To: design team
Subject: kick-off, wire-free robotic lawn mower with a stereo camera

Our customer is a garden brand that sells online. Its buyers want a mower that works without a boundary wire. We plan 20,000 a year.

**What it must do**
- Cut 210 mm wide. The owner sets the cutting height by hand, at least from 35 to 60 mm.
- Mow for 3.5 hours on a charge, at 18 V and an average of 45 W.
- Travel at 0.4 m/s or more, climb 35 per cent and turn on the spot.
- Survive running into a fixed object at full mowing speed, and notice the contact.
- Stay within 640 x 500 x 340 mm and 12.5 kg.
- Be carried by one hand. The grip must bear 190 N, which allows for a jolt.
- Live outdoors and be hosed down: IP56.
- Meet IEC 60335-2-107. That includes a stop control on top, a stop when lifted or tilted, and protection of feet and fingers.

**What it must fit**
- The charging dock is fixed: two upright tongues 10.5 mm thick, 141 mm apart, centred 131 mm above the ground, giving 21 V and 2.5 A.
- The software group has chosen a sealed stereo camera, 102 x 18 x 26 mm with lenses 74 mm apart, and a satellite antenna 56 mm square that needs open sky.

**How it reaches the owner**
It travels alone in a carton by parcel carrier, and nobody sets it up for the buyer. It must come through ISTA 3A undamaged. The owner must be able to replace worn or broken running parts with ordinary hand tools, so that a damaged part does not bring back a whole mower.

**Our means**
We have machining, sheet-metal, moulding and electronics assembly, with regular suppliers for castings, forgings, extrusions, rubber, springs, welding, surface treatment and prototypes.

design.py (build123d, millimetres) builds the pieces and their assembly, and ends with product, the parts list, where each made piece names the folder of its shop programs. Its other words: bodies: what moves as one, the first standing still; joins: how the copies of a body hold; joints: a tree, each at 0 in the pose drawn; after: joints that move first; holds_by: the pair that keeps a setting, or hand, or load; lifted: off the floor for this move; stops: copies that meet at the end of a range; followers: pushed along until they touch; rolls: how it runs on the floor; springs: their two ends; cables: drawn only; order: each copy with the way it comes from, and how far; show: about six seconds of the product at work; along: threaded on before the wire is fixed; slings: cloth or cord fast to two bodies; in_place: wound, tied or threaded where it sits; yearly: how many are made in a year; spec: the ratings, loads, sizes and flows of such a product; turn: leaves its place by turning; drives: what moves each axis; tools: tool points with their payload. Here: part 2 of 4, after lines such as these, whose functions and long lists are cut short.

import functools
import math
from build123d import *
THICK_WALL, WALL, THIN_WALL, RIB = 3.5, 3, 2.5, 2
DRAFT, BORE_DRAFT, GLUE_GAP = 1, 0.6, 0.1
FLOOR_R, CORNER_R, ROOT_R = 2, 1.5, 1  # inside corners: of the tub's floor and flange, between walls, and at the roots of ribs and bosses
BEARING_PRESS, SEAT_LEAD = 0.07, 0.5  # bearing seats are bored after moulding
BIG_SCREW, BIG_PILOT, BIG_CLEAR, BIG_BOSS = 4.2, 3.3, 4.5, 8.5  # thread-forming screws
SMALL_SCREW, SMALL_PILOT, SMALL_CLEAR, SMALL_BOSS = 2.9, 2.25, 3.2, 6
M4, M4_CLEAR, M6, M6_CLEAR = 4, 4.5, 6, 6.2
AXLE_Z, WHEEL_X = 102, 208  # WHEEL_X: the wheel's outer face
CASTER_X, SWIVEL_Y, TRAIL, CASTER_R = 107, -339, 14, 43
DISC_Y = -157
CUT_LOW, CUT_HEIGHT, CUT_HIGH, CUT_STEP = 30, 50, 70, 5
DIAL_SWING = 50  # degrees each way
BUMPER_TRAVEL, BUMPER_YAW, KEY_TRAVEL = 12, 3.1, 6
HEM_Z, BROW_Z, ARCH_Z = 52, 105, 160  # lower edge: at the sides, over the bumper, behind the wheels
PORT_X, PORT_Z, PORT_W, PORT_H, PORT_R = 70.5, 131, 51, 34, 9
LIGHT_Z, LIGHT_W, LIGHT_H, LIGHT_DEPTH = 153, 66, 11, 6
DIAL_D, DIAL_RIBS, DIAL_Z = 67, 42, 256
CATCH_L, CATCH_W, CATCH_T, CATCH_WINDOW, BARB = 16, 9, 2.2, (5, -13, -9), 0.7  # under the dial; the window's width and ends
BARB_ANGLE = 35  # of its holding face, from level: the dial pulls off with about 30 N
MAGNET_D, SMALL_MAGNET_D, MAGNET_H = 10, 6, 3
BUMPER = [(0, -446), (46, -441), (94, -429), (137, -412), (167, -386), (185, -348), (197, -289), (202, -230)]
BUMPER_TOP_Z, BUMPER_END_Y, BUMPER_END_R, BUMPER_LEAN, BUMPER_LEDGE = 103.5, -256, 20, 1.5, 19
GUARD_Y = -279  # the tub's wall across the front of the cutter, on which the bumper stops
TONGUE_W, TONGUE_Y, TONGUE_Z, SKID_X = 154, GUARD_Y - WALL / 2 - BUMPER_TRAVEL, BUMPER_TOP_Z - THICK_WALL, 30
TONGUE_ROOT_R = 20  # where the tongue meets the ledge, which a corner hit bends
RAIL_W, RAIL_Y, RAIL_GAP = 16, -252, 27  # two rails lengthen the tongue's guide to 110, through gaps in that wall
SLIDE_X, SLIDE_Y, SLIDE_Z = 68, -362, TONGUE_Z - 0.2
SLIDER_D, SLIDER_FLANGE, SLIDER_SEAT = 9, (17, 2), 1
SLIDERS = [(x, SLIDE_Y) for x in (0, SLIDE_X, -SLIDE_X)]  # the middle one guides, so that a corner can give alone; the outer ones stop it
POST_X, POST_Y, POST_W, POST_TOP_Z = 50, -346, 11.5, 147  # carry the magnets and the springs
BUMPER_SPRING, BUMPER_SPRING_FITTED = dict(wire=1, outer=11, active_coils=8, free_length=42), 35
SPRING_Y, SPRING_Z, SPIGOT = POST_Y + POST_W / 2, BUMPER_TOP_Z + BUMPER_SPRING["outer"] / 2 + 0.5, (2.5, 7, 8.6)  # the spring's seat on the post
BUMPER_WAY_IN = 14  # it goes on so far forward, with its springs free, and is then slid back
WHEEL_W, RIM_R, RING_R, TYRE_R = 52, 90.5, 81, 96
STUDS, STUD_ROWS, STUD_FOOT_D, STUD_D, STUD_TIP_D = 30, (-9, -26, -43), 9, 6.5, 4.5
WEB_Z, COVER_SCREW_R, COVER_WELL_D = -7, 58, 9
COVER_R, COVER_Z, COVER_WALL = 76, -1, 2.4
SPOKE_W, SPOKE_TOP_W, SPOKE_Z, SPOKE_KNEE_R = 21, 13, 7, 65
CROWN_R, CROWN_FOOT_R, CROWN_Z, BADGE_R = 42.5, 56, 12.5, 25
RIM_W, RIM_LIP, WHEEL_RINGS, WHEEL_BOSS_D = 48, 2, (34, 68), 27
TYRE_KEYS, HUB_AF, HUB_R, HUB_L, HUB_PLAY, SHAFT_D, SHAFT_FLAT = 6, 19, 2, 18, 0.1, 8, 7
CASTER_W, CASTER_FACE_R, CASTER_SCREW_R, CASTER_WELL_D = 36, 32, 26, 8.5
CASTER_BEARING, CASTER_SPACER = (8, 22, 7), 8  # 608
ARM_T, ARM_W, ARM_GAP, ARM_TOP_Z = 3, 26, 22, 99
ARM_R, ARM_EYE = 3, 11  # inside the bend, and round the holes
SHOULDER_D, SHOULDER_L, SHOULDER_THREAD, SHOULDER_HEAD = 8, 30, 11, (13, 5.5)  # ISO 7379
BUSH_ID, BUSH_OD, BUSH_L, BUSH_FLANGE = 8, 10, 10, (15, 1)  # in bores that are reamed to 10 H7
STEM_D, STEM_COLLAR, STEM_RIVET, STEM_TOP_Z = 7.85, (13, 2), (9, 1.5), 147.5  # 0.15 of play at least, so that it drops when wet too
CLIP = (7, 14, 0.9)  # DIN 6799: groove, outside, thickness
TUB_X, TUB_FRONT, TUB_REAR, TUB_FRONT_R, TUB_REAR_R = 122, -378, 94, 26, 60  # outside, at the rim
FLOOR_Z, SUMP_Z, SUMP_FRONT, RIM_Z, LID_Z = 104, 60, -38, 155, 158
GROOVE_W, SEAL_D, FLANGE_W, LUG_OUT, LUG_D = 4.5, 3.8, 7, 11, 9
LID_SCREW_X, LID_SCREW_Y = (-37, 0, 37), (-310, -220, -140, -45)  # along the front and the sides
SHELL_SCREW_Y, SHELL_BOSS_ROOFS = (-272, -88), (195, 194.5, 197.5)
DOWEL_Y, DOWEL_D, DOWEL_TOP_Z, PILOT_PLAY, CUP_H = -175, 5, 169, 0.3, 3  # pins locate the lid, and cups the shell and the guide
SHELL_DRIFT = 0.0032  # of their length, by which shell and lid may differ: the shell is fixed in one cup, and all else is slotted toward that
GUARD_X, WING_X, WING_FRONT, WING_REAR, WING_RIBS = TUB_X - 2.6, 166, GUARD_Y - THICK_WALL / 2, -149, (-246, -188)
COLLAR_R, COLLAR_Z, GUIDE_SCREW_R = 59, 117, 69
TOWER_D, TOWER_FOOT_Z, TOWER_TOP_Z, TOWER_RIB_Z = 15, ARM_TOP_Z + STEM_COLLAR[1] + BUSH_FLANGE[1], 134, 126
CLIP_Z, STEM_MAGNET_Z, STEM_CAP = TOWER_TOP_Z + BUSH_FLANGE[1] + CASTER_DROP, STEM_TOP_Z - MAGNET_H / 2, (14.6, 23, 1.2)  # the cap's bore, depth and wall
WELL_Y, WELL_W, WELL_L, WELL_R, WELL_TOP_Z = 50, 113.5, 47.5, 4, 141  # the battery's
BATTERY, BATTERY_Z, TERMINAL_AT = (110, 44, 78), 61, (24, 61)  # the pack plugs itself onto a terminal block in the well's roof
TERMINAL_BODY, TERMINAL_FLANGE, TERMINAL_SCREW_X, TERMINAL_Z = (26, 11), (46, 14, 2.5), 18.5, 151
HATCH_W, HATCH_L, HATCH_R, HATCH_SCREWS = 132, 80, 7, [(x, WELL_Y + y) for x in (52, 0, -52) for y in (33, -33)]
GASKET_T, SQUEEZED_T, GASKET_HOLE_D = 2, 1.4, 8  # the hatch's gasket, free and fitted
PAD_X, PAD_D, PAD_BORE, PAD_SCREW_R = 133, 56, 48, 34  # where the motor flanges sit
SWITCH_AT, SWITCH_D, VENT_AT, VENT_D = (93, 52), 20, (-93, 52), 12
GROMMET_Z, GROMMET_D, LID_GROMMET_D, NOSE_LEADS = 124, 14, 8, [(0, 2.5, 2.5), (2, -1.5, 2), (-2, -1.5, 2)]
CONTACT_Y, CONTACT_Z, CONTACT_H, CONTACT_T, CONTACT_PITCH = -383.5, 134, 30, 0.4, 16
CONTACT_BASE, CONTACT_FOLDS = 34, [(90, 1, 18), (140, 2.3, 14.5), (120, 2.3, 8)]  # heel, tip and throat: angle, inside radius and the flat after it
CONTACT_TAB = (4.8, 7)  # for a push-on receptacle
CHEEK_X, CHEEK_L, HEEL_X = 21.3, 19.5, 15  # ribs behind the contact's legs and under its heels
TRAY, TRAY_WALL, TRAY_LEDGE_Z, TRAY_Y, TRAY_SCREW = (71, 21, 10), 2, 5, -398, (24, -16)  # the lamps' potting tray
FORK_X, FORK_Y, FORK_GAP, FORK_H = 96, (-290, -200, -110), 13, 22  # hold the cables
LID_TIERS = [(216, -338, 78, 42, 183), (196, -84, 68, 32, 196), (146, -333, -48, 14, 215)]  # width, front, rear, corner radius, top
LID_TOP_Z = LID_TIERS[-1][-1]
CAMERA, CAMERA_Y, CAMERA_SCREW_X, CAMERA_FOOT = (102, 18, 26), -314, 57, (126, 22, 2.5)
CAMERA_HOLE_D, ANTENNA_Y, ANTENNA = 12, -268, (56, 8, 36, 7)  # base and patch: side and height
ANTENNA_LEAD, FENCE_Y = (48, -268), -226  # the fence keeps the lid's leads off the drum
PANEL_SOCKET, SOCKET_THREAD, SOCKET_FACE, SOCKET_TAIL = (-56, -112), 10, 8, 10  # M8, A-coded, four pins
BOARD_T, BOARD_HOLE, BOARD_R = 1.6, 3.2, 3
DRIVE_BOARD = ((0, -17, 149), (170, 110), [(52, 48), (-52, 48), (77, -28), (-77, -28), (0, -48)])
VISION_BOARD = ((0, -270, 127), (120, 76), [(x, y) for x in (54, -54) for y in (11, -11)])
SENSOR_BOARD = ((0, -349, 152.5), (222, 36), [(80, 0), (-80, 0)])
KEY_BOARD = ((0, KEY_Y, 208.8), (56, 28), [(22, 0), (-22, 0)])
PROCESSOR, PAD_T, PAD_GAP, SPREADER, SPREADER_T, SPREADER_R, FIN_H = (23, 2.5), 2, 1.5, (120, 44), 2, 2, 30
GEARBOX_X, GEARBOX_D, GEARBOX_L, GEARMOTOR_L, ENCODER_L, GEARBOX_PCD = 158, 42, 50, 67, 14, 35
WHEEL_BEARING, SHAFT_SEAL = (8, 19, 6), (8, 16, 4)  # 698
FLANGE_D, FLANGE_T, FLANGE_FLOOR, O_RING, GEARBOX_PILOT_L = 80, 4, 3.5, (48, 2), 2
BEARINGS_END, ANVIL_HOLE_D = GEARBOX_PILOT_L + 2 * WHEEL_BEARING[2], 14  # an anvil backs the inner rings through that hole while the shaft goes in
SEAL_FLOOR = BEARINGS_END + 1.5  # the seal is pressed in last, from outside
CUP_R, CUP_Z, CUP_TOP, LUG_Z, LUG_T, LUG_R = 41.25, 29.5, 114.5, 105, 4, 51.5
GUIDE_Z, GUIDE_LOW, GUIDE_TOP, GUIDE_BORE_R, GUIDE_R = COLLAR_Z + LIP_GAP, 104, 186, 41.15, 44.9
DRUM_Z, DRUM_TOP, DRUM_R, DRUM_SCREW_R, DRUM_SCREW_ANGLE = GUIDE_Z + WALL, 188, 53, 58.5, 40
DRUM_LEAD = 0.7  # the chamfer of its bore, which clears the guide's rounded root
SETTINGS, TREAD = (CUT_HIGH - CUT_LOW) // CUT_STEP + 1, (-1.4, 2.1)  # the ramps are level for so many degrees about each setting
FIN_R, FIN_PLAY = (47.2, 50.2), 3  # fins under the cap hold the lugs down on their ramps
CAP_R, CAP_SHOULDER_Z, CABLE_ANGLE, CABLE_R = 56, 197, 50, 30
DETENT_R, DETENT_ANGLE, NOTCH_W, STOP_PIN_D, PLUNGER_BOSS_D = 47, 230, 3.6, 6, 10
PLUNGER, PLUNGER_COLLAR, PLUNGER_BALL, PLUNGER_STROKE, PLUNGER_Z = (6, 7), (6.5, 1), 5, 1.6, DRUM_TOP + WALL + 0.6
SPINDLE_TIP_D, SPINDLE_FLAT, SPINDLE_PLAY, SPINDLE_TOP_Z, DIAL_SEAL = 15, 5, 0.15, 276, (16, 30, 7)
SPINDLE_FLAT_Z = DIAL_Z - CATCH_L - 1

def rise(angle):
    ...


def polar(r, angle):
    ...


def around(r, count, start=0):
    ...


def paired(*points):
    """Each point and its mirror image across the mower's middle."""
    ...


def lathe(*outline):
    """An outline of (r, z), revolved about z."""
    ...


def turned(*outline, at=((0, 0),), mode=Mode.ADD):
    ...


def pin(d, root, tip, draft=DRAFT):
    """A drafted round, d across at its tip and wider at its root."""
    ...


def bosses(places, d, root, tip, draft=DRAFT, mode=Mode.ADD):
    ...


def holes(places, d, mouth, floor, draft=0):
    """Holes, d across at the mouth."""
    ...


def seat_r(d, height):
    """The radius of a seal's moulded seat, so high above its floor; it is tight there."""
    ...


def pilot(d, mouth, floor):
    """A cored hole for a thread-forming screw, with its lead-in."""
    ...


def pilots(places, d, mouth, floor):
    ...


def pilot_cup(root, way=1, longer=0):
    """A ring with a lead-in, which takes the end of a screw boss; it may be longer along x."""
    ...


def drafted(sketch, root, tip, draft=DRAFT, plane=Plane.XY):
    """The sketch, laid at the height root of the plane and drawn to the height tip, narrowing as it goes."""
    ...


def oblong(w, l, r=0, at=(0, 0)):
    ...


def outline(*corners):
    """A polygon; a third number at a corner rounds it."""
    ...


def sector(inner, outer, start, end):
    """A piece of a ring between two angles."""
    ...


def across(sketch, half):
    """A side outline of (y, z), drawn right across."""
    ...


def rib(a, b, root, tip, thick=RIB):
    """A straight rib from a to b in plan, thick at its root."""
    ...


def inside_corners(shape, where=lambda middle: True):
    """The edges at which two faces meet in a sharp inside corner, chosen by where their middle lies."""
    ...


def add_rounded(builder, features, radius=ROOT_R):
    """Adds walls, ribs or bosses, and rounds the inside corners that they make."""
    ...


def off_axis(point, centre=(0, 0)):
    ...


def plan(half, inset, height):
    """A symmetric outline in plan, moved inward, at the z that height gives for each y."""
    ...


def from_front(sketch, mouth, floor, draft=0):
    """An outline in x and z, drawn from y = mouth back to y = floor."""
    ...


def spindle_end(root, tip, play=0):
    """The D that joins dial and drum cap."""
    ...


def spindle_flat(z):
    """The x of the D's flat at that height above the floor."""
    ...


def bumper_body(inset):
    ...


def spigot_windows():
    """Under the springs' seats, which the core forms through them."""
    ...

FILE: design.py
def make_bumper():
    front, (spigot_w, spigot_l, spigot_h) = BUMPER[1][1] + 4, SPIGOT
    taper = across(outline((TONGUE_Y, TONGUE_Z - 12), (RAIL_Y, TONGUE_Z - 1.5), (RAIL_Y, HEM_Z), (TONGUE_Y, HEM_Z)), TONGUE_W / 2)
    with BuildPart() as room:
        add(bumper_body(THICK_WALL))
        ribs = [((x, -460), (x, -428)) for x in (0, 25, -25)] + [((x, y), (1.2 * x, y)) for x, y in paired((182, -310), (186, -285))]
        add([rib(a, b, TONGUE_Z + 1, HEM_Z + 14, 2.2) for a, b in ribs], mode=Mode.SUBTRACT)
    with BuildPart() as opening:
        add(Solid.make_loft([plan(BUMPER, BUMPER_LEDGE + gap, lambda y: z) for z, gap in ((HEM_Z - 5, 0), (BUMPER_TOP_Z + 5, 1))], ruled=True))
        add(drafted(oblong(TONGUE_W, 2 * (TONGUE_Y + 460), 7, (0, -460)), BUMPER_TOP_Z + 6, HEM_Z - 6), mode=Mode.SUBTRACT)
        fillet([e for e in opening.edges() if e.center().Y < SLIDE_Y and abs(abs(e.center().X) - TONGUE_W / 2) < 2 and e.length > BUMPER_TOP_Z - HEM_Z], TONGUE_ROOT_R)
    with BuildPart() as bumper:
        add(bumper_body(0))
        fillet([e for e in bumper.edges() if e.geom_type == GeomType.BSPLINE and e.center().Z > HEM_Z + 5], 2)
        add(room.part, mode=Mode.SUBTRACT)
        add(opening.part, mode=Mode.SUBTRACT)
        # The rails, and the ribs that run from the band under the posts to their ends
        add([*(drafted(oblong(RAIL_W, RAIL_Y - TONGUE_Y + 6, 3, place), BUMPER_TOP_Z, TONGUE_Z) for place in paired((POST_X, (RAIL_Y + TONGUE_Y - 6) / 2))),
             *(rib((x, front), (x, y), TONGUE_Z + 1, TONGUE_Z - 12, 2.2).cut(taper) for x, y in paired((POST_X - 4.7, RAIL_Y - 2), (POST_X + 4.7, RAIL_Y - 2))),
             *(rib((x - 4.7, y), (x + 4.7, y), TONGUE_Z + 1, TONGUE_Z - 11) for x, y in paired((POST_X, TONGUE_Y - 5)))])
        fillet(inside_corners(bumper.part, lambda p: p.Z < TONGUE_Z + 0.1 and (p.Y < TONGUE_Y - 1 or abs(p.X) > TONGUE_W or abs(abs(p.X) - POST_X) < 4)), ROOT_R - 0.2)
        with Locations(*paired((POST_X, POST_Y))):
            add([drafted(oblong(POST_W, POST_W, 1.5), BUMPER_TOP_Z, POST_TOP_Z),
                 drafted(oblong(spigot_w, spigot_l + 2, spigot_w, (0, (POST_W + spigot_l) / 2 - 1)), SPRING_Z - spigot_h / 2, SPRING_Z + spigot_h / 2, 2)])
            add([drafted(oblong(POST_W - 5, POST_W - 5, 1), TONGUE_Z - 1, POST_TOP_Z - MAGNET_H - 1.5),
                 pin(SMALL_MAGNET_D + GLUE_GAP, POST_TOP_Z, POST_TOP_Z - MAGNET_H, 0)], mode=Mode.SUBTRACT)
        add(spigot_windows(), mode=Mode.SUBTRACT)
        for x, y in SLIDERS:
            slot = oblong(SLIDER_D + (1.5 if x else 0.5), SLIDER_D + 1.3 + BUMPER_TRAVEL, SLIDER_D, (x, y - (BUMPER_TRAVEL + 1) / 2))
            add(drafted(slot, BUMPER_TOP_Z, TONGUE_Z), mode=Mode.SUBTRACT)
    return bumper.part


def make_bumper_slider():
    """The tongue hangs on its flange and slides on its neck, whose end is seated in the tub's floor."""
    (flange, t), r, top = SLIDER_FLANGE, SLIDER_D / 2, FLOOR_Z + SLIDER_SEAT - SLIDE_Z
    with BuildPart() as slider:
        turned((0, -t), (flange / 2, -t), (flange / 2 - 0.1, 0), (r, 0), (r - 0.05, top - 0.4), (r - 0.45, top), (0, top))
        holes([(0, 0)], BIG_CLEAR + 0.1, -t, top, BORE_DRAFT)
    return slider.part


# ---------------------------------------------------------------- Drive wheel
def rim_outside(z):
    return RIM_R - z * rise(BORE_DRAFT)


def tyre_keys():
    """Ribs of the rim that drive the tyre."""
    key = drafted(oblong(3.4, 5, 1.2, (RIM_R + 0.3, 0)), -RIM_W, -8, BORE_DRAFT)
    return [key.rotate(Axis.Z, 360 * k / TYRE_KEYS) for k in range(TYRE_KEYS)]


def hexagon(across_flats, *radius):
    return outline(*((x, y, *radius) for x, y in around(across_flats / 3 ** 0.5, 6)))


def make_wheel_body():
    edge, web, screws = rim_outside(-RIM_W), WEB_Z - WALL, around(COVER_SCREW_R, 4)
    dish = lathe((0, WEB_Z - 1), (RING_R - 2, WEB_Z - 1), (RING_R + 1, 0), (0, 0))  # the ribs keep out of the cover's recess
    with BuildPart() as wheel:
        turned((M4_CLEAR / 2, WEB_Z), (RING_R - 3, WEB_Z), (RING_R, 0), (RIM_R, 0), (edge, -RIM_W), (edge + RIM_LIP, -RIM_W),
               (edge + RIM_LIP, -RIM_W - 2), (edge - THICK_WALL, -RIM_W - 2), (RIM_R - THICK_WALL, -WALL), (RING_R + 2, -WALL),
               (RING_R - 1, web), (M4_CLEAR / 2, web))
        for r in WHEEL_RINGS:
            turned((r - 1.1, web), (r + 1.1, web), (r + 0.75, 1 - RIM_W), (r - 0.75, 1 - RIM_W))
        turned((M4_CLEAR / 2, web), (WHEEL_BOSS_D / 2 + 0.3, web), (WHEEL_BOSS_D / 2, web - HUB_L), (M4_CLEAR / 2, web - HUB_L))
        fillet(inside_corners(wheel.part, lambda p: off_axis(p) < RIM_R), CORNER_R)
        fillet(inside_corners(wheel.part), ROOT_R)
        ribs = [rib((HUB_AF / 2 + 2, 0), (WHEEL_RINGS[0], 0), web + 1, web - HUB_L + 2, 2.2),
                rib((WHEEL_RINGS[0], 0), (RIM_R - 1.5, 0), 1 - WALL, 3 - RIM_W, 2.3).cut(dish)]
        add_rounded(wheel, [*(spoke.rotate(Axis.Z, 15 + 30 * k) for spoke in ribs for k in range(12)),
                            *(Pos(*screw) * pin(SMALL_BOSS + 0.5, web, web - 8) for screw in screws)])
        add(tyre_keys())
        add(drafted(hexagon(HUB_AF + 0.5), web - HUB_L, web, BORE_DRAFT), mode=Mode.SUBTRACT)
        fillet(inside_corners(wheel.part, lambda p: off_axis(p) < WHEEL_BOSS_D / 2 - 1 and p.Z < web - 1), HUB_R - 0.5)
        pilots(screws, SMALL_PILOT, WEB_Z, WEB_Z - 9)
    return wheel.part


def make_tyre():
    edge = rim_outside(-RIM_W)
    stud = lathe((0, TYRE_R - 0.4), (STUD_FOOT_D / 2 + 0.4, TYRE_R - 0.4), (STUD_D / 2, TYRE_R + 1), (STUD_TIP_D / 2, AXLE_Z - 0.5),
                 (STUD_TIP_D / 2 - 0.5, AXLE_Z), (0, AXLE_Z))
    with BuildPart() as tyre:
        with BuildSketch(Plane.XZ):
            add(outline((RIM_R, 0), (edge, -RIM_W, ROOT_R), (edge + RIM_LIP, -RIM_W), (edge + RIM_LIP, -RIM_W - 2),
                        (edge + RIM_LIP + 0.2, -WHEEL_W), (TYRE_R, -WHEEL_W, 1), (TYRE_R, 0, 1)))
        revolve(axis=Axis.Z)
        add(tyre_keys(), mode=Mode.SUBTRACT)
        add([stud.rotate(Axis.Y, 90).moved(Location((0, 0, z), 360 * (k + row % 2 / 2) / STUDS))
             for row, z in enumerate(STUD_ROWS) for k in range(STUDS)])
    return tyre.part


def cover_body(inset):
    """The hub cover's plate, its eight spokes and its octagonal crown."""
    def frustum(low, low_z, high, high_z):
        return Solid.make_loft([Wire.make_polygon([(x, y, z) for x, y in ring]) for ring, z in ((low, low_z), (high, high_z))], ruled=True)
    bar = lambda r, w: [(CROWN_R - 8, -w / 2 + inset), (r - inset, -w / 2 + inset), (r - inset, w / 2 - inset), (CROWN_R - 8, w / 2 - inset)]
    floor, octagon = WEB_Z - inset, lambda r, start=0: around(r - 1.1 * inset, 8, start)
    with BuildPart(mode=Mode.PRIVATE) as body:
        add(frustum(octagon(COVER_R, 22.5), floor, octagon(COVER_R - 2, 22.5), COVER_Z - inset))
        add(frustum(octagon(CROWN_FOOT_R), COVER_Z - 1 - inset, octagon(CROWN_R + inset / 2), CROWN_Z - inset))
        if inset:
            fillet(body.edges().group_by(Axis.Z)[-1], inset / 2)
        with PolarLocations(0, 8, 22.5):
            add(frustum(bar(COVER_R, SPOKE_W), floor, bar(COVER_R - 1, SPOKE_W - 2), COVER_Z + 1 - inset / 2))
            add(frustum(bar(COVER_R - 1, SPOKE_W - 2), COVER_Z + 1 - inset / 2, bar(SPOKE_KNEE_R + inset / 2, SPOKE_TOP_W + inset), SPOKE_Z - inset))
        add(frustum(around(BADGE_R + 3 * inset, 8), CROWN_Z + 0.5, around(BADGE_R - 1.5 + inset, 8), CROWN_Z - 1 - inset), mode=Mode.SUBTRACT)
        bosses(around(COVER_SCREW_R, 4), COVER_WELL_D - 0.3 + 2 * inset, COVER_Z + 3, WEB_Z + COVER_WALL - 2 * inset, mode=Mode.SUBTRACT)
    return body.part


def make_hub_cover():
    with BuildPart() as cover:
        add(cover_body(0))
        fillet(inside_corners(cover.part, lambda p: p.Z > COVER_Z - 0.1 and off_axis(p) > CROWN_R - 10), COVER_WALL / 4)
        room = cover_body(COVER_WALL)
        add(room, mode=Mode.SUBTRACT)
        fillet(inside_corners(cover.part, lambda p: room.distance_to(p) < 0.01 and off_axis(p) > CROWN_R + 10), COVER_WALL / 4)
        holes(around(COVER_SCREW_R, 4), SMALL_CLEAR, WEB_Z, WEB_Z + COVER_WALL)
    return cover.part


# ---------------------------------------------------------------- Caster
def caster_half(side):
    """Half the hollow wheel, on that side of its middle."""
    z, t = side * CASTER_W / 2, THIN_WALL
    with BuildSketch(Plane.XZ, mode=Mode.PRIVATE) as section:
        with BuildLine():
            TangentArc((CASTER_R, 0), (CASTER_FACE_R, z), tangent=(-0.03, side))
            Polyline((CASTER_FACE_R, z), (0, z), (0, z - side * t), (CASTER_FACE_R - 1.8, z - side * t))
            TangentArc((CASTER_R - WALL, 0), (CASTER_FACE_R - 1.8, z - side * t), tangent=(-0.03, side))
            Line((CASTER_R - WALL, 0), (CASTER_R, 0))
        make_face()
    revolve(section.sketch, Axis.Z)


def caster_seats():
    """Where the two bearings begin on the axle."""
    far = ARM_GAP - SHOULDER_L
    return far, far + CASTER_BEARING[2] + CASTER_SPACER


def make_caster_wheel():
    face, screws, (far, near), (_, od, width) = CASTER_W / 2, around(CASTER_SCREW_R, 3, 180), caster_seats(), CASTER_BEARING
    seat = (od - BEARING_PRESS) / 2
    with BuildPart() as wheel:
        caster_half(1)
        turned(*((CASTER_R - WALL + r, z) for r, z in ((-0.6, 7), (0.6, 7), (1.1, 0), (1.05, -1.5), (-0.4, -1.5))))
        bosses([(0, 0)], od + 5, face - 1, far, BORE_DRAFT)
        bosses(screws, CASTER_WELL_D + 3.5, face - 2, 7)
        bosses(screws, SMALL_BOSS + 0.5, 7, 0)
        holes(screws, CASTER_WELL_D, face, 9, DRAFT)
        pilots(screws, SMALL_PILOT, 0, 9)
        turned((0, far), (seat + SEAT_LEAD, far), (seat, far + SEAT_LEAD), (seat, far + width), (od / 2 - 1.3, far + width),
               (od / 2 - 1.4, near), (seat, near), (seat, face - SEAT_LEAD), (seat + SEAT_LEAD, face), (0, face), mode=Mode.SUBTRACT)
    return wheel.part


def make_caster_cap():
    face, screws = -CASTER_W / 2, around(CASTER_SCREW_R, 3, 180)
    with BuildPart() as cap:
        caster_half(-1)
        holes([(0, 0)], 2 * (CASTER_R - WALL + 1.45), 0, -1.7)
        bosses(screws, CASTER_WELL_D + 3.2, face + 2, 0)
        holes(screws, CASTER_WELL_D, face, -THIN_WALL, DRAFT)
        holes(screws, SMALL_CLEAR, 0, -THIN_WALL)
    return cap.part


def arm_leg():
    """The leg of the caster's arm in y and z, below its bend."""
    axle, knee = CASTER_R - ARM_TOP_Z, -ARM_T - ARM_R - 6
    return [(-ARM_W / 2, knee, 8), (-TRAIL - ARM_EYE, axle + 8, 9), (-TRAIL - ARM_EYE, axle - ARM_EYE, 9),
            (ARM_EYE - TRAIL, axle - ARM_EYE, 9), (ARM_W / 2, knee, 8)]


def make_caster_arm():
    """Its origin lies on the swivel's axis, in its top face."""
    out, half = ARM_GAP + ARM_T, ARM_W / 2
    with BuildPart() as arm:
        add(from_front(outline((-ARM_EYE, 0), (out, 0, ARM_R + ARM_T), (out, -70), (ARM_GAP, -70), (ARM_GAP, -ARM_T, ARM_R), (-ARM_EYE, -ARM_T)), -40, 40))
        add(across(outline((-half, 1), *arm_leg(), (half, 1)), 40), mode=Mode.INTERSECT)
        fillet(arm.edges().filter_by(Axis.Z).group_by(Axis.X)[0], 8)
        holes([(0, 0)], M6_CLEAR, 0, -ARM_T)
        holes([Location((ARM_GAP, -TRAIL, CASTER_R - ARM_TOP_Z), (0, 90, 0))], M6_CLEAR, 0, ARM_T)
    return arm.part


def stem_shank():
    """The stem's outline from the arm's top face up: collar, shank, and the magnet's seat in its end."""
    (collar, t), r, top, seat = STEM_COLLAR, STEM_D / 2, STEM_TOP_Z - ARM_TOP_Z, (SMALL_MAGNET_D + GLUE_GAP) / 2
    return [(collar / 2, 0), (collar / 2, t - 0.3), (collar / 2 - 0.3, t), (r, t), (r, top - 0.8), (r - 0.3, top), (seat, top),
            (seat, STEM_MAGNET_Z - ARM_TOP_Z), (0, STEM_MAGNET_Z - ARM_TOP_Z)]


def clip_groove():
    low, high = CLIP_Z - ARM_TOP_Z, CLIP_Z - ARM_TOP_Z + CLIP[2] + 0.1
    return lathe((CLIP[0] / 2, low), (STEM_D, low), (STEM_D, high), (CLIP[0] / 2, high))


def make_caster_stem():
    """Riveted in the arm, whose origin it shares."""
    head, high = STEM_RIVET
    with BuildPart() as stem:
        turned((0, -ARM_T - high), (head / 2 - 1.5, -ARM_T - high), (head / 2, -ARM_T - 0.5), (head / 2, -ARM_T), (M6_CLEAR / 2, -ARM_T), (M6_CLEAR / 2, 0),
               *stem_shank())
        add(clip_groove(), mode=Mode.SUBTRACT)
    return stem.part


# ---------------------------------------------------------------- Tub and lid
def tub_outline(grow=0):
    x, front, rear = TUB_X + grow, TUB_FRONT - grow, TUB_REAR + grow
    return outline((x, front, TUB_FRONT_R + grow), (x, rear, TUB_REAR_R + grow), (-x, rear, TUB_REAR_R + grow), (-x, front, TUB_FRONT_R + grow))


def round_corner(y, r, angle):
    """A lug's place at a corner of the tub, whose arc has its centre at y."""
    x, dy = polar(r + LUG_OUT, angle)
    return TUB_X - r + x, y + dy


LID_SCREWS = [*((x, TUB_FRONT - LUG_OUT) for x in LID_SCREW_X), (0, TUB_REAR + LUG_OUT), *paired(
    round_corner(TUB_FRONT + TUB_FRONT_R, TUB_FRONT_R, -45), round_corner(TUB_REAR - TUB_REAR_R, TUB_REAR_R, 12),
    *((TUB_X + LUG_OUT, y) for y in LID_SCREW_Y))]
SHELL_SCREWS = paired(*((*place, roof) for place, roof in zip(
    [*((TUB_X + LUG_OUT, y) for y in SHELL_SCREW_Y), round_corner(TUB_REAR - TUB_REAR_R, TUB_REAR_R, 50)], SHELL_BOSS_ROOFS)))
SHELL_LUGS = [place[:2] for place in SHELL_SCREWS]
GUIDE_SCREWS = [(x, DISC_Y + y) for x, y in around(GUIDE_SCREW_R, 4, 45)]
SWIVELS = paired((CASTER_X, SWIVEL_Y))
DOWELS = paired((TUB_X + LUG_OUT, DOWEL_Y))
TERMINAL_SCREWS = [(TERMINAL_AT[0] + x, TERMINAL_AT[1]) for x in (TERMINAL_SCREW_X, -TERMINAL_SCREW_X)]


def board_screws(board):
    (x, y, _), _, screws = board
    return [(x + u, y + v) for u, v in screws]


def toward_fixed_cup(place):
    """A frame at one of the shell's screws, whose x points to the first of them, and how much longer than wide a slot is there."""
    x, y = (a - b for a, b in zip(SHELL_LUGS[0], place))
    return Location(place, math.degrees(math.atan2(y, x))), 2 * SHELL_DRIFT * math.hypot(x, y)


def shell_slots(d, low, high):
    """A lug or hole at each of the shell's screws: round at the first, and drawn out toward it at the others."""
    return [frame * (drafted(oblong(d + longer, d, d), low, high, 0) if longer else pin(d, low, high, 0)) for frame, longer in map(toward_fixed_cup, SHELL_LUGS)]


def on_axle(side, x):
    """A frame on the rear axle whose z points outward."""
    return Location((side * x, 0, AXLE_Z), (0, side * 90, 0))


def facing_front(x, y, z):
    return Location((x, y, z), (90, 0, 0))


def contact_places():
    return [facing_front(x, CONTACT_Y, CONTACT_Z) for x in (PORT_X, -PORT_X)]


def contact_screws():
    return [place * Pos(0, z) for place in contact_places() for z in (CONTACT_PITCH / 2, -CONTACT_PITCH / 2)]


def light_screws():
    return [facing_front(u, TRAY_Y, LIGHT_Z + v) for u, v in paired(TRAY_SCREW)]


def spring_pocket(grow, root):
    """A tall room for the bumper's post, and behind it a closed channel that seats the spring."""
    front, stroke, rear = POST_Y - POST_W / 2 - BUMPER_WAY_IN - 0.8, SPRING_Y + BUMPER_TRAVEL + 1.2, SPRING_Y + BUMPER_SPRING_FITTED + 0.2
    coil, lean = BUMPER_SPRING["outer"], (root - FLOOR_Z) * rise(DRAFT)

    def room(w, end, top, r):
        block = drafted(oblong(w + 2 * (grow - lean), end - front + 2 * (grow - lean), r + grow, (0, (front + end) / 2)), root, top + grow)
        return block.fillet(0.6 + grow / 2, block.edges().group_by(Axis.Z)[-1])
    return room(POST_W + 4.5, stroke, POST_TOP_Z + 0.5, 1.8).fuse(room(coil + 1.8, rear, SPRING_Z + coil / 2 + 0.8, 1))


def tower_bore():
    """Takes a caster's two bushes."""
    r, low, high = BUSH_OD / 2, TOWER_FOOT_Z, TOWER_TOP_Z
    return lathe((0, low), (r + SEAT_LEAD, low), (r, low + SEAT_LEAD), (r, high - SEAT_LEAD), (r + SEAT_LEAD, high), (0, high))


def terminal_hole():
    w, l = TERMINAL_BODY
    return drafted(oblong(w + 0.6, l + 0.6, 1.3, TERMINAL_AT), WELL_TOP_Z, WELL_TOP_Z + WALL)


def tub_body(inset):
    """Outside, its sides run on down beside the cutter, as the inner guard walls."""
    step = across(outline((-400, 0), (SUMP_FRONT + inset + 1.2, 0), (SUMP_FRONT + inset - 0.6, FLOOR_Z + inset, 4), (-400, FLOOR_Z + inset)), 150)
    guards = [rib((x, WING_FRONT - 4), (x, 0), FLOOR_Z + 1, SUMP_Z - 1, WALL + 8) for x in (GUARD_X + 4, -GUARD_X - 4)]
    with BuildPart(mode=Mode.PRIVATE) as body:
        add(drafted(tub_outline(-inset + WALL * rise(DRAFT)), LID_Z, SUMP_Z + inset))
        add(step if inset else step.cut(*guards), mode=Mode.SUBTRACT)
    return body.part


def wing(inset):
    return oblong(2 * (WING_X - inset), WING_REAR - WING_FRONT - 2 * inset, 14 - inset, (0, (WING_FRONT + WING_REAR) / 2))


def side_guards():
    """The outer walls that hang beside the cutter, with their roofs and ribs, and the wall across its front."""
    flange, x = RIM_Z - WALL, GUARD_X
    ends = [-x, *(s * POST_X + t * RAIL_GAP / 2 for s in (-1, 1) for t in (-1, 1)), x]
    lean = (RIM_Z - SUMP_Z) * rise(BORE_DRAFT - 0.05)
    ring = lambda inset, z: Pos(0, 0, z) * wing(inset).faces()[0].outer_wire()
    wall = Solid.make_loft([ring(0, RIM_Z), ring(lean, SUMP_Z)], True).cut(Solid.make_loft([ring(THICK_WALL, flange), ring(THICK_WALL - lean, SUMP_Z)], True))
    return [*wall.cut(drafted(oblong(2 * x, 900), 0, RIM_Z, 0)).solids(),
            *(rib((a, GUARD_Y), (b, GUARD_Y), FLOOR_Z + 1, SUMP_Z, WALL) for a, b in zip(ends[::2], ends[1::2])),
            *(rib((s * x, y), (s * (WING_X - THICK_WALL / 2), y), flange, FLOOR_Z + 4, THIN_WALL) for s in (1, -1) for y in WING_RIBS)]


def pad_bores():
    return [on_axle(side, PAD_X) * pin(PAD_BORE - 0.4, 0, TUB_X - PAD_X - 6.5, BORE_DRAFT) for side in (1, -1)]

def make_tub():
    floor, sump, flange = FLOOR_Z + THICK_WALL, SUMP_Z + THICK_WALL, RIM_Z - WALL
    well = lambda grow: oblong(WELL_W + 2 * grow, WELL_L + 2 * grow, WELL_R + grow, (0, WELL_Y))
    drive_z, short = DRIVE_BOARD[0][2], [p for p in board_screws(DRIVE_BOARD) if p[1] > 0]
    tall = [(*p, board[0][2]) for board in (DRIVE_BOARD, SENSOR_BOARD) for p in board_screws(board) if p not in short]  # cored from below
    pads = [on_axle(side, PAD_X) for side in (1, -1)]
    pad_screws = [pad * Pos(x, y) for pad in pads for x, y in around(PAD_SCREW_R, 4, 45)]
    pad_depth = TUB_X - PAD_X - 2.5
    put = lambda shape, places: [(p if isinstance(p, Location) else Pos(*p)) * shape for p in places]
    with BuildPart() as tub:
        add(tub_body(0))
        add([drafted(tub_outline(FLANGE_W), flange, RIM_Z, 0), *put(pin(LUG_D + 5, flange, RIM_Z, 0), LID_SCREWS), *shell_slots(LUG_D + 5, flange, RIM_Z)])
        fillet(inside_corners(tub.part, lambda p: abs(p.Z - flange) < 0.1), FLOOR_R)
        add(side_guards())
        fillet(inside_corners(tub.part, lambda p: abs(p.X) > GUARD_X and p.Z < flange + 0.1), CORNER_R)
        fillet(inside_corners(tub.part, lambda p: p.Y > GUARD_Y + 0.5 and p.Z < floor), CORNER_R)  # in front the bumper's tongue needs the corner
        add(tub_body(THICK_WALL), mode=Mode.SUBTRACT)
        fillet(inside_corners(tub.part, lambda p: abs(p.Z - floor) < 0.1 or SUMP_FRONT < p.Y and p.Z < floor), FLOOR_R)
        # Battery well, cutter collar, spring pockets and the floor's ribs
        add_rounded(tub, [drafted(well(WALL), SUMP_Z + 1, WELL_TOP_Z + WALL, 0.7), Pos(0, DISC_Y) * pin(2 * (COLLAR_R + WALL), floor, COLLAR_Z),
                          *put(spring_pocket(THIN_WALL, floor), paired((POST_X, 0)))], CORNER_R)
        add_rounded(tub, [*(rib((s * (COLLAR_R + 1.5), DISC_Y), (s * (TUB_X - 2.5), DISC_Y), floor, floor + 8) for s in (1, -1)),
                          *(rib((2.5 - TUB_X, y), (TUB_X - 2.5, y), floor, floor + 8) for y in (-236, -78)),
                          rib((0, DISC_Y - COLLAR_R - 1.5), (0, TUB_FRONT + 2.5), floor, floor + 8),
                          *(Pos(0, DISC_Y) * rib(polar(COLLAR_R + 1.5, a), polar(COLLAR_R + 19, a), floor, floor + 8) for k in range(8) for a in [22.5 + 45 * k]),
                          *(rib((x, SUMP_FRONT + 2), (x, WELL_Y - WELL_L / 2 - 1.5), sump, sump + 10) for x in (45, -45))])
        # Cable forks, bosses, the motors' pads and the contacts' cheeks
        add_rounded(tub, [*(rib((x + s * (FORK_GAP / 2 + 1.2), y - 4), (x + s * (FORK_GAP / 2 + 1.2), y + 4), floor, floor + FORK_H, 2.4)
                            for x in (FORK_X, -FORK_X) for y in FORK_Y for s in (1, -1)),
                          *put(pin(BIG_BOSS, floor, GUIDE_Z), GUIDE_SCREWS), *put(pin(BIG_BOSS, floor, floor + 9), SLIDERS),
                          *put(pin(SMALL_BOSS, floor, VISION_BOARD[0][2]), board_screws(VISION_BOARD)),
                          *(Pos(x, y) * pin(SMALL_BOSS + 1, floor, z) for x, y, z in tall), *put(pin(BIG_BOSS, flange, LID_Z - 14), LID_SCREWS),
                          *put(pin(PAD_D, pad_depth, 0), pads)])
        add_rounded(tub, [*put(pin(SMALL_BOSS, CONTACT_Y - TUB_FRONT - 2, 0), contact_screws()),
                          *(place * drafted(oblong(thick, CONTACT_H, at=(s * x, 0)), CONTACT_Y - TUB_FRONT - 2, tip, BORE_DRAFT) for place in contact_places()
                            for s in (1, -1) for x, thick, tip in ((CHEEK_X, WALL, CHEEK_L), (HEEL_X, RIB, 0))),
                          *put(pin(SMALL_BOSS, TRAY_Y - TUB_FRONT - 2, 0), light_screws())], ROOT_R - 0.1)
        add([*put(pin(BIG_BOSS, sump, sump + 9), HATCH_SCREWS), *put(pin(SMALL_BOSS, WELL_TOP_Z + WALL, TERMINAL_Z), TERMINAL_SCREWS),
             *put(pin(SMALL_BOSS, WELL_TOP_Z + WALL, drive_z), short), *put(pin(BIG_BOSS, pad_depth, 0), pad_screws)])
        # The casters' towers and the bumper's skids
        add([*put(pin(TOWER_D, floor, TOWER_FOOT_Z), SWIVELS), *put(pin(TOWER_D, floor, TOWER_TOP_Z), SWIVELS),
             *(Pos(x, y) * rib((0, 0), polar(17, 45 + 90 * k), floor, TOWER_RIB_Z) for x, y in SWIVELS for k in range(4)),
             *(rib((x, start), (x, end), FLOOR_Z, BUMPER_TOP_Z + 0.1, WALL)
               for x, start, end in paired((SKID_X, TUB_FRONT + 4, SLIDE_Y + 20), (POST_X, GUARD_Y + 10, RAIL_Y + BUMPER_TRAVEL)))])
        # The rim: the seal's groove and the lugs
        add(drafted(tub_outline(FLANGE_W), RIM_Z, LID_Z, 0).cut(drafted(tub_outline(GROOVE_W), RIM_Z, LID_Z, 0)))
        groove = Pos(0, 0, RIM_Z) * tub_outline(GROOVE_W + 0.1)
        fillet(inside_corners(tub.part, lambda p: groove.distance_to(p) < 0.01), ROOT_R / 2)
        add([*put(pin(LUG_D, RIM_Z, LID_Z, 0), LID_SCREWS), *shell_slots(LUG_D, RIM_Z, LID_Z),
             *put(lathe((0, RIM_Z), (DOWEL_D / 2 + 0.05, RIM_Z), (DOWEL_D / 2 - 0.05, DOWEL_TOP_Z - 5), (1.2, DOWEL_TOP_Z), (0, DOWEL_TOP_Z)), DOWELS)])
        # Openings
        bay = drafted(well(0), SUMP_Z, WELL_TOP_Z, 0.7)
        add([bay.fillet(ROOT_R, bay.edges().group_by(Axis.Z)[-1]).cut(*put(pin(SMALL_BOSS, WELL_TOP_Z, WELL_TOP_Z - 1.5), short)),
             Pos(0, DISC_Y) * pin(2 * COLLAR_R, FLOOR_Z, COLLAR_Z), *put(tower_bore(), SWIVELS),
             *put(spring_pocket(0, FLOOR_Z), paired((POST_X, 0))), *put(pin(SLIDER_D + 0.1, FLOOR_Z, FLOOR_Z + SLIDER_SEAT), SLIDERS),
             *pad_bores(), terminal_hole(), Pos(*SWITCH_AT) * pin(SWITCH_D, SUMP_Z, sump, 0),
             Pos(*VENT_AT) * pin(VENT_D, SUMP_Z, sump, 0), facing_front(0, TUB_FRONT, GROMMET_Z) * pin(GROMMET_D, 1, -5, 0),
             *(Pos(x, y) * pin(3.4, FLOOR_Z, z - 12, BORE_DRAFT) for x, y, z in tall), *shell_slots(BIG_CLEAR, flange, LID_Z)], mode=Mode.SUBTRACT)
        add([*put(pilot(BIG_PILOT, LID_Z, LID_Z - 12), LID_SCREWS), *put(pilot(BIG_PILOT, GUIDE_Z, FLOOR_Z + 2), GUIDE_SCREWS),
             *put(pilot(BIG_PILOT, SUMP_Z, SUMP_Z + 10), HATCH_SCREWS), *put(pilot(BIG_PILOT, FLOOR_Z + SLIDER_SEAT, floor + 7), SLIDERS),
             *put(pilot(SMALL_PILOT, TERMINAL_Z, WELL_TOP_Z + 2), TERMINAL_SCREWS),
             *put(pilot(SMALL_PILOT, VISION_BOARD[0][2], floor), board_screws(VISION_BOARD)),
             *put(pilot(SMALL_PILOT, 0, -8.5), [*tall, *((x, y, drive_z) for x, y in short)]), *put(pilot(BIG_PILOT, 0, -11), pad_screws),
             *put(pilot(SMALL_PILOT, 0, -7.2), contact_screws()), *put(pilot(SMALL_PILOT, 0, -20), light_screws())], mode=Mode.SUBTRACT)
        # The roots of the towers and their ribs, and of the bosses for the hatch, the lid and the motors
        near = lambda p, places, r: any(off_axis(p, place) < r for place in places)
        fillet(inside_corners(tub.part, lambda p: near(p, SWIVELS, 19) and floor - 0.1 < p.Z < TOWER_RIB_Z + 1), ROOT_R / 2)
        for root in (lambda p: near(p, SWIVELS, TOWER_D) and abs(p.Z - FLOOR_Z) < 0.1,
                     lambda p: near(p, HATCH_SCREWS, BIG_BOSS) and p.Z < sump + 8,
                     lambda p: near(p, LID_SCREWS, 7) and LID_Z - 14 < p.Z < flange + 1,
                     lambda p: abs(p.X) > TUB_X - 7 and math.hypot(p.Y, p.Z - AXLE_Z) < PAD_SCREW_R + BIG_BOSS):
            fillet(inside_corners(tub.part, root), ROOT_R - 0.2)
    return tub.part


def make_rim_seal():
    path = tub_outline(GROOVE_W / 2).faces()[0].outer_wire()
    with BuildPart() as seal:
        with BuildSketch(Plane((TUB_X + GROOVE_W / 2, 0, 0), z_dir=(0, 1, 0))):
            Circle(SEAL_D / 2)
        sweep(path=path)
    return seal.part


def lid_body(inset):
    with BuildPart(mode=Mode.PRIVATE) as body:
        foot = LID_Z
        for width, front, rear, r, top in LID_TIERS:
            add(drafted(oblong(width - 2 * inset, rear - front - 2 * inset, r - inset, (0, (front + rear) / 2)), foot, top - inset, 2))
            fillet(body.faces().sort_by(Axis.Z)[-1].edges(), 4.5 - inset)
            foot = LID_TIERS[0][-1] - 2 * WALL - 3
    return body.part


def plunger_at():
    x, y = polar(DETENT_R, DETENT_ANGLE)
    return x, DISC_Y + y


def make_lid():
    ceiling, nose, thrust = LID_TOP_Z - WALL, PLUNGER_Z + PLUNGER_COLLAR[1], CAP_SHOULDER_Z + 0.5
    key_screws, camera_screws = board_screws(KEY_BOARD), paired((CAMERA_SCREW_X, CAMERA_Y))
    with BuildPart() as lid:
        add([drafted(tub_outline(FLANGE_W), LID_Z, LID_Z + WALL, 0), lid_body(0)])
        fillet(inside_corners(lid.part), CORNER_R)
        add([*(Pos(x, y) * pin(LUG_D + 5, LID_Z, LID_Z + WALL, 0) for x, y in LID_SCREWS + DOWELS), *shell_slots(LUG_D + 5, LID_Z, LID_Z + WALL)])
        add([frame * pilot_cup(LID_Z + WALL, longer=longer) for frame, longer in map(toward_fixed_cup, (SHELL_LUGS[0], SHELL_LUGS[-1]))])
        add_rounded(lid, [*(rib((x, LID_TIERS[2][2] - 3), (x, LID_TIERS[1][2] - 14), LID_TIERS[1][-1], LID_TIERS[1][-1] + 6) for x in (-48, -24, 0, 24, 48)),
                          *(rib((x, LID_TIERS[0][1] + 2.5), (x, TUB_FRONT - GROOVE_W), LID_Z + WALL, LID_Z + WALL + 10)
                            for x in (-62, -23, 23, 62))])  # the front ones keep it down on the seal
        add(lid_body(WALL), mode=Mode.SUBTRACT)
        add_rounded(lid, rib(*paired((LID_TIERS[2][0] / 2 - 2.2, FENCE_Y)), ceiling + 0.5, LID_TIERS[0][-1] - 1, 2.2))
        add_rounded(lid, Pos(0, DISC_Y) * lathe((0, thrust), (11.2, thrust), (11.5, ceiling), (17.7, ceiling), (17.5, LID_TOP_Z + DIAL_SEAL[2] + 0.5),
                                                (0, LID_TOP_Z + DIAL_SEAL[2] + 0.5)), CORNER_R)
        turned((0, CAP_SHOULDER_Z), (8.55, CAP_SHOULDER_Z), (8.75, LID_TOP_Z), (seat_r(DIAL_SEAL[1], 0), LID_TOP_Z),
               (seat_r(DIAL_SEAL[1], DIAL_SEAL[2]), LID_TOP_Z + DIAL_SEAL[2] - 0.3), (DIAL_SEAL[1] / 2 + 0.4, LID_TOP_Z + DIAL_SEAL[2] + 0.5),
               (0, LID_TOP_Z + DIAL_SEAL[2] + 0.5), at=[(0, DISC_Y)], mode=Mode.SUBTRACT)
        bosses([plunger_at()], PLUNGER_BOSS_D, ceiling, nose)
        holes([plunger_at()], PLUNGER[0] - 0.8, nose, ceiling, BORE_DRAFT)
        holes([plunger_at()], PLUNGER[0] + GLUE_GAP, nose, PLUNGER_Z + PLUNGER[1] + 0.5)
        bosses(key_screws, SMALL_BOSS, ceiling, KEY_BOARD[0][2] + BOARD_T)
        bosses(key_screws, SMALL_BOSS, LID_TOP_Z, LID_TOP_Z + 4.5)
        pilots(key_screws, SMALL_PILOT, KEY_BOARD[0][2] + BOARD_T, LID_TOP_Z + 2.7)
        bosses(camera_screws, BIG_BOSS, ceiling, LID_TOP_Z - 13.5)
        pilots(camera_screws, BIG_PILOT, LID_TOP_Z, LID_TOP_Z - 11.5)
        holes(LID_SCREWS, BIG_CLEAR, LID_Z, LID_Z + WALL)
        add(shell_slots(BIG_CLEAR, LID_Z, LID_Z + WALL), mode=Mode.SUBTRACT)
        holes(DOWELS[:1], DOWEL_D + PILOT_PLAY, LID_Z, LID_Z + WALL)
        add(drafted(oblong(DOWEL_D + 1.5, DOWEL_D + PILOT_PLAY, DOWEL_D, DOWELS[1]), LID_Z, LID_Z + WALL, 0), mode=Mode.SUBTRACT)
        holes([ANTENNA_LEAD], LID_GROMMET_D, LID_TOP_Z, ceiling)
        holes([PANEL_SOCKET], SOCKET_THREAD + 0.2, LID_TOP_Z, ceiling)
        holes([(0, CAMERA_Y)], CAMERA_HOLE_D, LID_TOP_Z, ceiling)
    return lid.part


def make_battery_hatch():
    """z = 0 is the tub's underside."""
    screws = [(x, y - WELL_Y) for x, y in HATCH_SCREWS]
    with BuildPart() as hatch:
        add(drafted(oblong(HATCH_W, HATCH_L, HATCH_R), -SQUEEZED_T, -SQUEEZED_T - WALL))
        bosses(screws, GASKET_HOLE_D - 0.5, -SQUEEZED_T, 0)
        add([rib((-WELL_W / 2 + 0.5, y), (WELL_W / 2 - 0.5, y), -SQUEEZED_T, BATTERY_Z - SUMP_Z) for y in (-15, 0, 15)])
        holes(screws, BIG_CLEAR, -SQUEEZED_T - WALL, 0)
    return hatch.part


def make_hatch_gasket():
    with BuildPart() as gasket:
        with BuildSketch():
            RectangleRounded(HATCH_W, HATCH_L, HATCH_R)
            RectangleRounded(WELL_W + 1, WELL_L + 1, WELL_R, mode=Mode.SUBTRACT)
            with Locations(*[(x, y - WELL_Y) for x, y in HATCH_SCREWS]):
                Circle(GASKET_HOLE_D / 2, mode=Mode.SUBTRACT)
        extrude(amount=GASKET_T)
    return gasket.part


def make_charging_contact():
    """A clip whose lips are folded back into a funnel; z points forward from its base. The dock's 10.5 mm tongue spreads its throat by
    1.6 a side, with 8 N; after 4 mm a lip's tail lands on its leg, and the leg on a cheek of the tub."""
    with BuildPart() as contact:
        with BuildSketch(Plane.XZ):
            with BuildLine():
                flat = Line((0, CONTACT_T / 2), (CONTACT_BASE / 2, CONTACT_T / 2))
                for angle, radius, length in CONTACT_FOLDS:
                    fold = JernArc(flat @ 1, flat % 1, radius + CONTACT_T / 2, angle)
                    flat = PolarLine(fold @ 1, length, direction=fold % 1)
            trace(line_width=CONTACT_T)
            mirror(about=Plane.YZ)
        extrude(amount=CONTACT_H / 2, both=True)
        add(drafted(oblong(CONTACT_TAB[0], CONTACT_TAB[1] + 2, 0.8, (0, 1 - (CONTACT_H + CONTACT_TAB[1]) / 2)), 0, CONTACT_T, 0))
        holes([(0, CONTACT_PITCH / 2), (0, -CONTACT_PITCH / 2)], SMALL_CLEAR, 0, CONTACT_T)
    return contact.part


def make_heat_spreader():
    (length, width), t = SPREADER, SPREADER_T
    with BuildPart() as spreader:
        add(across(outline((-width / 2, FIN_H), (-width / 2, 0, SPREADER_R + t), (width / 2, 0, SPREADER_R + t), (width / 2, FIN_H),
                           (width / 2 - t, FIN_H), (width / 2 - t, t, SPREADER_R), (t - width / 2, t, SPREADER_R), (t - width / 2, FIN_H)), length / 2))
        holes(VISION_BOARD[2], SMALL_CLEAR, 0, t)
    return spreader.part


def make_board(board):
    _, size, screws = board
    with BuildPart() as plate:
        with BuildSketch():
            RectangleRounded(*size, BOARD_R)
        extrude(amount=BOARD_T)
        if screws:
            holes(screws, BOARD_HOLE, 0, BOARD_T)
    return plate.part


# ---------------------------------------------------------------- Wheel drive
def make_motor_flange():
    seat, r, od, (_, seal_d, seal_w) = PAD_X - GEARBOX_X, GEARBOX_D / 2 + 0.3, WHEEL_BEARING[1], SHAFT_SEAL
    spigot, groove, bearings = PAD_BORE / 2 - 0.2, sum(O_RING) / 2 + 1.6, BEARINGS_END
    tip, bore = SEAL_FLOOR + seal_w + SEAT_LEAD, (od - BEARING_PRESS) / 2
    with BuildPart() as flange:
        turned((r + 0.4, seat - 8), (spigot - 0.6, seat - 8), (spigot - 0.1, seat - 7), (spigot, seat + 1.5), (groove, seat + 1.5), (groove, seat),
               (FLANGE_D / 2, seat), (FLANGE_D / 2 - 0.1, seat + FLANGE_T), (r + 3.5, seat + FLANGE_T), (r + 3, FLANGE_FLOOR),
               (od / 2 + 3.5, FLANGE_FLOOR), (od / 2 + 3.2, bearings + 1), (seal_d / 2 + 3, bearings + 2), (seal_d / 2 + 2.9, tip),
               (seal_d / 2 + SEAT_LEAD, tip), (seat_r(seal_d, seal_w), tip - SEAT_LEAD), (seat_r(seal_d, 0), SEAL_FLOOR), (ANVIL_HOLE_D / 2, SEAL_FLOOR),
               (ANVIL_HOLE_D / 2, bearings), (bore, bearings), (bore, SEAT_LEAD), (bore + SEAT_LEAD, 0), (r, 0))
        fillet(inside_corners(flange.part, lambda p: abs(p.Z) < 0.1), 0.7)  # clear of the gearbox's chamfer
        with PolarLocations(0, 4):
            add([rib((r + 2, 0), (FLANGE_D / 2 - 4, 0), seat + 2, seat + 16, 2.4), rib((od / 2 + 2, 0), (r + 1, 0), 2, bearings - 2, 2.4)])
        fillet(inside_corners(flange.part, lambda p: p.Z > seat + 2 and off_axis(p) > od / 2 + 2), ROOT_R)
        holes(around(PAD_SCREW_R, 4, 45), BIG_CLEAR, seat, seat + FLANGE_T, BORE_DRAFT)
        holes(around(GEARBOX_PCD / 2, 4, 45), M4_CLEAR, 0, FLANGE_FLOOR, BORE_DRAFT)
    return flange.part


def shaft_section(play=0):
    """An 8 mm motor shaft with its flat toward +x."""
    with BuildSketch(mode=Mode.PRIVATE) as section:
        Circle((SHAFT_D + play) / 2)
        with Locations((SHAFT_FLAT + play / 2, 0)):
            Rectangle(SHAFT_D, SHAFT_D, mode=Mode.SUBTRACT)
    return section.sketch


def make_wheel_hub():
    with BuildPart() as hub:
        extrude(hexagon(HUB_AF, HUB_R), HUB_L, dir=(0, 0, 1))
        extrude(shaft_section(HUB_PLAY), HUB_L, dir=(0, 0, 1), mode=Mode.SUBTRACT)
    return hub.part


# ---------------------------------------------------------------- Height setting
def make_guide():
    """A fixed tube with three slots, which keep the motor cup from turning."""
    flange, slot = GUIDE_Z + WALL, CUT_LOW + LUG_Z - LUG_T / 2 - 2
    lean = lambda a, b: (b - a) * rise(BORE_DRAFT - 0.05)
    with BuildPart() as guide:
        turned((GUIDE_BORE_R, GUIDE_LOW), (GUIDE_R - 0.5, GUIDE_LOW), (GUIDE_R - 0.2, GUIDE_Z), (COLLAR_R + 5, GUIDE_Z), (COLLAR_R + 5, flange),
               (GUIDE_R, flange), (GUIDE_R - lean(flange, GUIDE_TOP), GUIDE_TOP), (GUIDE_BORE_R + lean(GUIDE_LOW, GUIDE_TOP), GUIDE_TOP))
        fillet(inside_corners(guide.part), ROOT_R)
        bosses(around(GUIDE_SCREW_R, 4, 45), 15, GUIDE_Z, flange, 0)
        with Locations(*around(GUIDE_SCREW_R, 2, 45)):
            add(pilot_cup(GUIDE_Z, -1))
        holes(around(GUIDE_SCREW_R, 4, 45), BIG_CLEAR, GUIDE_Z, flange)
        with PolarLocations(0, 3):
            add(drafted(oblong(12, LUG_T + 0.6 + 2 * lean(slot, GUIDE_TOP), at=(GUIDE_R - 2, 0)), GUIDE_TOP, slot, BORE_DRAFT - 0.05), mode=Mode.SUBTRACT)
    return guide.part


def ramp_steps():
    """A ramp's corners: degrees on from the lug, and z. The cutter's weight cannot turn the drum off a tread."""
    pitch, ends = 2 * DIAL_SWING / (SETTINGS - 1), DIAL_SWING + 14
    corners = [(k * pitch - DIAL_SWING + edge, CUT_LOW + k * CUT_STEP + LUG_Z - LUG_T / 2) for k in range(SETTINGS) for edge in TREAD]
    return [(-ends, corners[0][1]), *corners[1:-1], (ends, corners[-1][1])]


def over_ramp(radius, start, end, lower):
    """A drafted piece of a ring, from the drum's top down to a ramp."""
    cuts = [Wire.make_polygon([(*polar(r, a), z) for r, z in ((30, 90), (60, 90), (60, top - lower), (30, top - lower))]) for a, top in ramp_steps()]
    lean = (DRUM_TOP - DRUM_Z) * rise(BORE_DRAFT)
    rings = [Pos(0, 0, z) * sector(GUIDE_R - 5, radius - k * lean, start + k * DRAFT, end - k * DRAFT).outer_wire() for k, z in enumerate((DRUM_TOP, DRUM_Z))]
    return Solid.make_loft(rings, ruled=True).cut(Solid.make_loft(cuts, ruled=True))


def make_height_drum():
    """Its ramps, its foot and bore, and the cup's lugs in the guide's slots run in silicone grease."""
    bore = GUIDE_R + 0.35
    top_bore = bore + (DRUM_TOP - DRUM_Z) * rise(BORE_DRAFT)
    screws = around(DRUM_SCREW_R, 3, DRUM_SCREW_ANGLE)
    with BuildPart() as drum:
        turned((0, DRUM_Z), (bore + THIN_WALL, DRUM_Z), (top_bore + THIN_WALL, DRUM_TOP), (0, DRUM_TOP))
        with PolarLocations(0, 3):
            add(over_ramp(DRUM_R + THIN_WALL, -DIAL_SWING - 10, DIAL_SWING + 9, WALL))
        bosses(screws, SMALL_BOSS + 1, DRUM_TOP, DRUM_TOP - 11)
        with PolarLocations(0, 3):
            add(over_ramp(DRUM_R, -DIAL_SWING - 7, DIAL_SWING + 6, 0), mode=Mode.SUBTRACT)
        turned((0, DRUM_Z), (bore + DRUM_LEAD, DRUM_Z), (bore, DRUM_Z + DRUM_LEAD), (top_bore, DRUM_TOP), (0, DRUM_TOP), mode=Mode.SUBTRACT)
        pilots(screws, SMALL_PILOT, DRUM_TOP, DRUM_TOP - 9)
    return drum.part


def hold_down_fin():
    """Its lower edge follows a ramp, over the lug's top: it drives the cutter down, and holds it when the mower is turned over."""
    edge = lambda angle: CUT_HEIGHT + CUP_TOP + FIN_PLAY + angle * (CUT_HIGH - CUT_LOW) / (2 * DIAL_SWING)
    (inner, outer), start, end = FIN_R, -DIAL_SWING - 4, DIAL_SWING - 5
    low = edge(start) - 1
    lean = (DRUM_TOP - low) * rise(BORE_DRAFT)
    rings = [Pos(0, 0, z) * sector(inner + k * lean, outer - k * lean, start + k * DRAFT, end - k * DRAFT).outer_wire() for k, z in enumerate((DRUM_TOP, low))]
    cuts = [Wire.make_polygon([(*polar(r, a), z) for r, z in ((30, 90), (60, 90), (60, edge(a)), (30, edge(a)))]) for a in range(start - 1, end + 10, 10)]
    return Solid.make_loft(rings, ruled=True).cut(Solid.make_loft(cuts, ruled=True))


def make_drum_cap():
    """Carries the spindle, the detent's notches, the two end stops and the fins."""
    top, screws = DRUM_TOP + WALL, around(DRUM_SCREW_R, 3, DRUM_SCREW_ANGLE)
    stop = DIAL_SWING + 2 * math.degrees(math.asin((PLUNGER_BOSS_D + STOP_PIN_D + 0.25) / 4 / DETENT_R))
    stop_pins, hook = [polar(DETENT_R, DETENT_ANGLE + side * stop) for side in (1, -1)], DIAL_Z + CATCH_WINDOW[1]
    x, core_d = spindle_flat(hook), SPINDLE_TIP_D - 2 * THIN_WALL
    barb = outline((x - 0.5, hook - 0.5 * rise(BARB_ANGLE)), (x + BARB, hook + BARB * rise(BARB_ANGLE)), (x + BARB, hook + 1.4), (x - 0.5, hook + 4.5))
    core_flat = drafted(oblong(10, 30, at=(SPINDLE_FLAT - THIN_WALL + 5, 0)), SPINDLE_FLAT_Z - 0.1, SPINDLE_TOP_Z + 0.1, BORE_DRAFT)
    with BuildPart() as cap:
        turned((0, DRUM_TOP), (CAP_R, DRUM_TOP), (CAP_R, top), (10.2, top), (10, CAP_SHOULDER_Z), (0, CAP_SHOULDER_Z))
        fillet(inside_corners(cap.part), CORNER_R)
        bosses(screws, 9, DRUM_TOP, top, 0)
        add_rounded(cap, [hold_down_fin().rotate(Axis.Z, 120 * k) for k in range(3)], ROOT_R - 0.2)
        bosses([(0, 0)], SPINDLE_TIP_D + 2 * (SPINDLE_TOP_Z - SPINDLE_FLAT_Z) * rise(BORE_DRAFT), CAP_SHOULDER_Z, SPINDLE_FLAT_Z, BORE_DRAFT - 0.05)
        add([spindle_end(SPINDLE_FLAT_Z, SPINDLE_TOP_Z), from_front(barb, 0.4 - CATCH_WINDOW[0] / 2, CATCH_WINDOW[0] / 2 - 0.4)])
        add_rounded(cap, [Pos(*place) * pin(STOP_PIN_D, top, top + 8) for place in stop_pins], ROOT_R / 2)  # they stop against the side of the plunger's boss
        holes(stop_pins, STOP_PIN_D - 3.5, DRUM_TOP, top + 6, BORE_DRAFT)
        holes([(0, 0)], 12, DRUM_TOP, SPINDLE_FLAT_Z - WALL, BORE_DRAFT)
        add(pin(core_d, SPINDLE_TOP_Z, SPINDLE_FLAT_Z, BORE_DRAFT).cut(core_flat), mode=Mode.SUBTRACT)
        holes(screws, SMALL_CLEAR, DRUM_TOP, top)
        add(drafted(sector(CABLE_R - 9, CABLE_R + 9, CABLE_ANGLE - DIAL_SWING - 14, CABLE_ANGLE + DIAL_SWING + 14), DRUM_TOP, top, 0), mode=Mode.SUBTRACT)
        with PolarLocations(DETENT_R, SETTINGS, DETENT_ANGLE - DIAL_SWING, 2 * DIAL_SWING, endpoint=True):
            add(across(outline((-NOTCH_W / 2, top), (1.2 - NOTCH_W / 2, top - 1.2), (NOTCH_W / 2 - 1.2, top - 1.2), (NOTCH_W / 2, top)), 3.5),
                mode=Mode.SUBTRACT)
    return cap.part
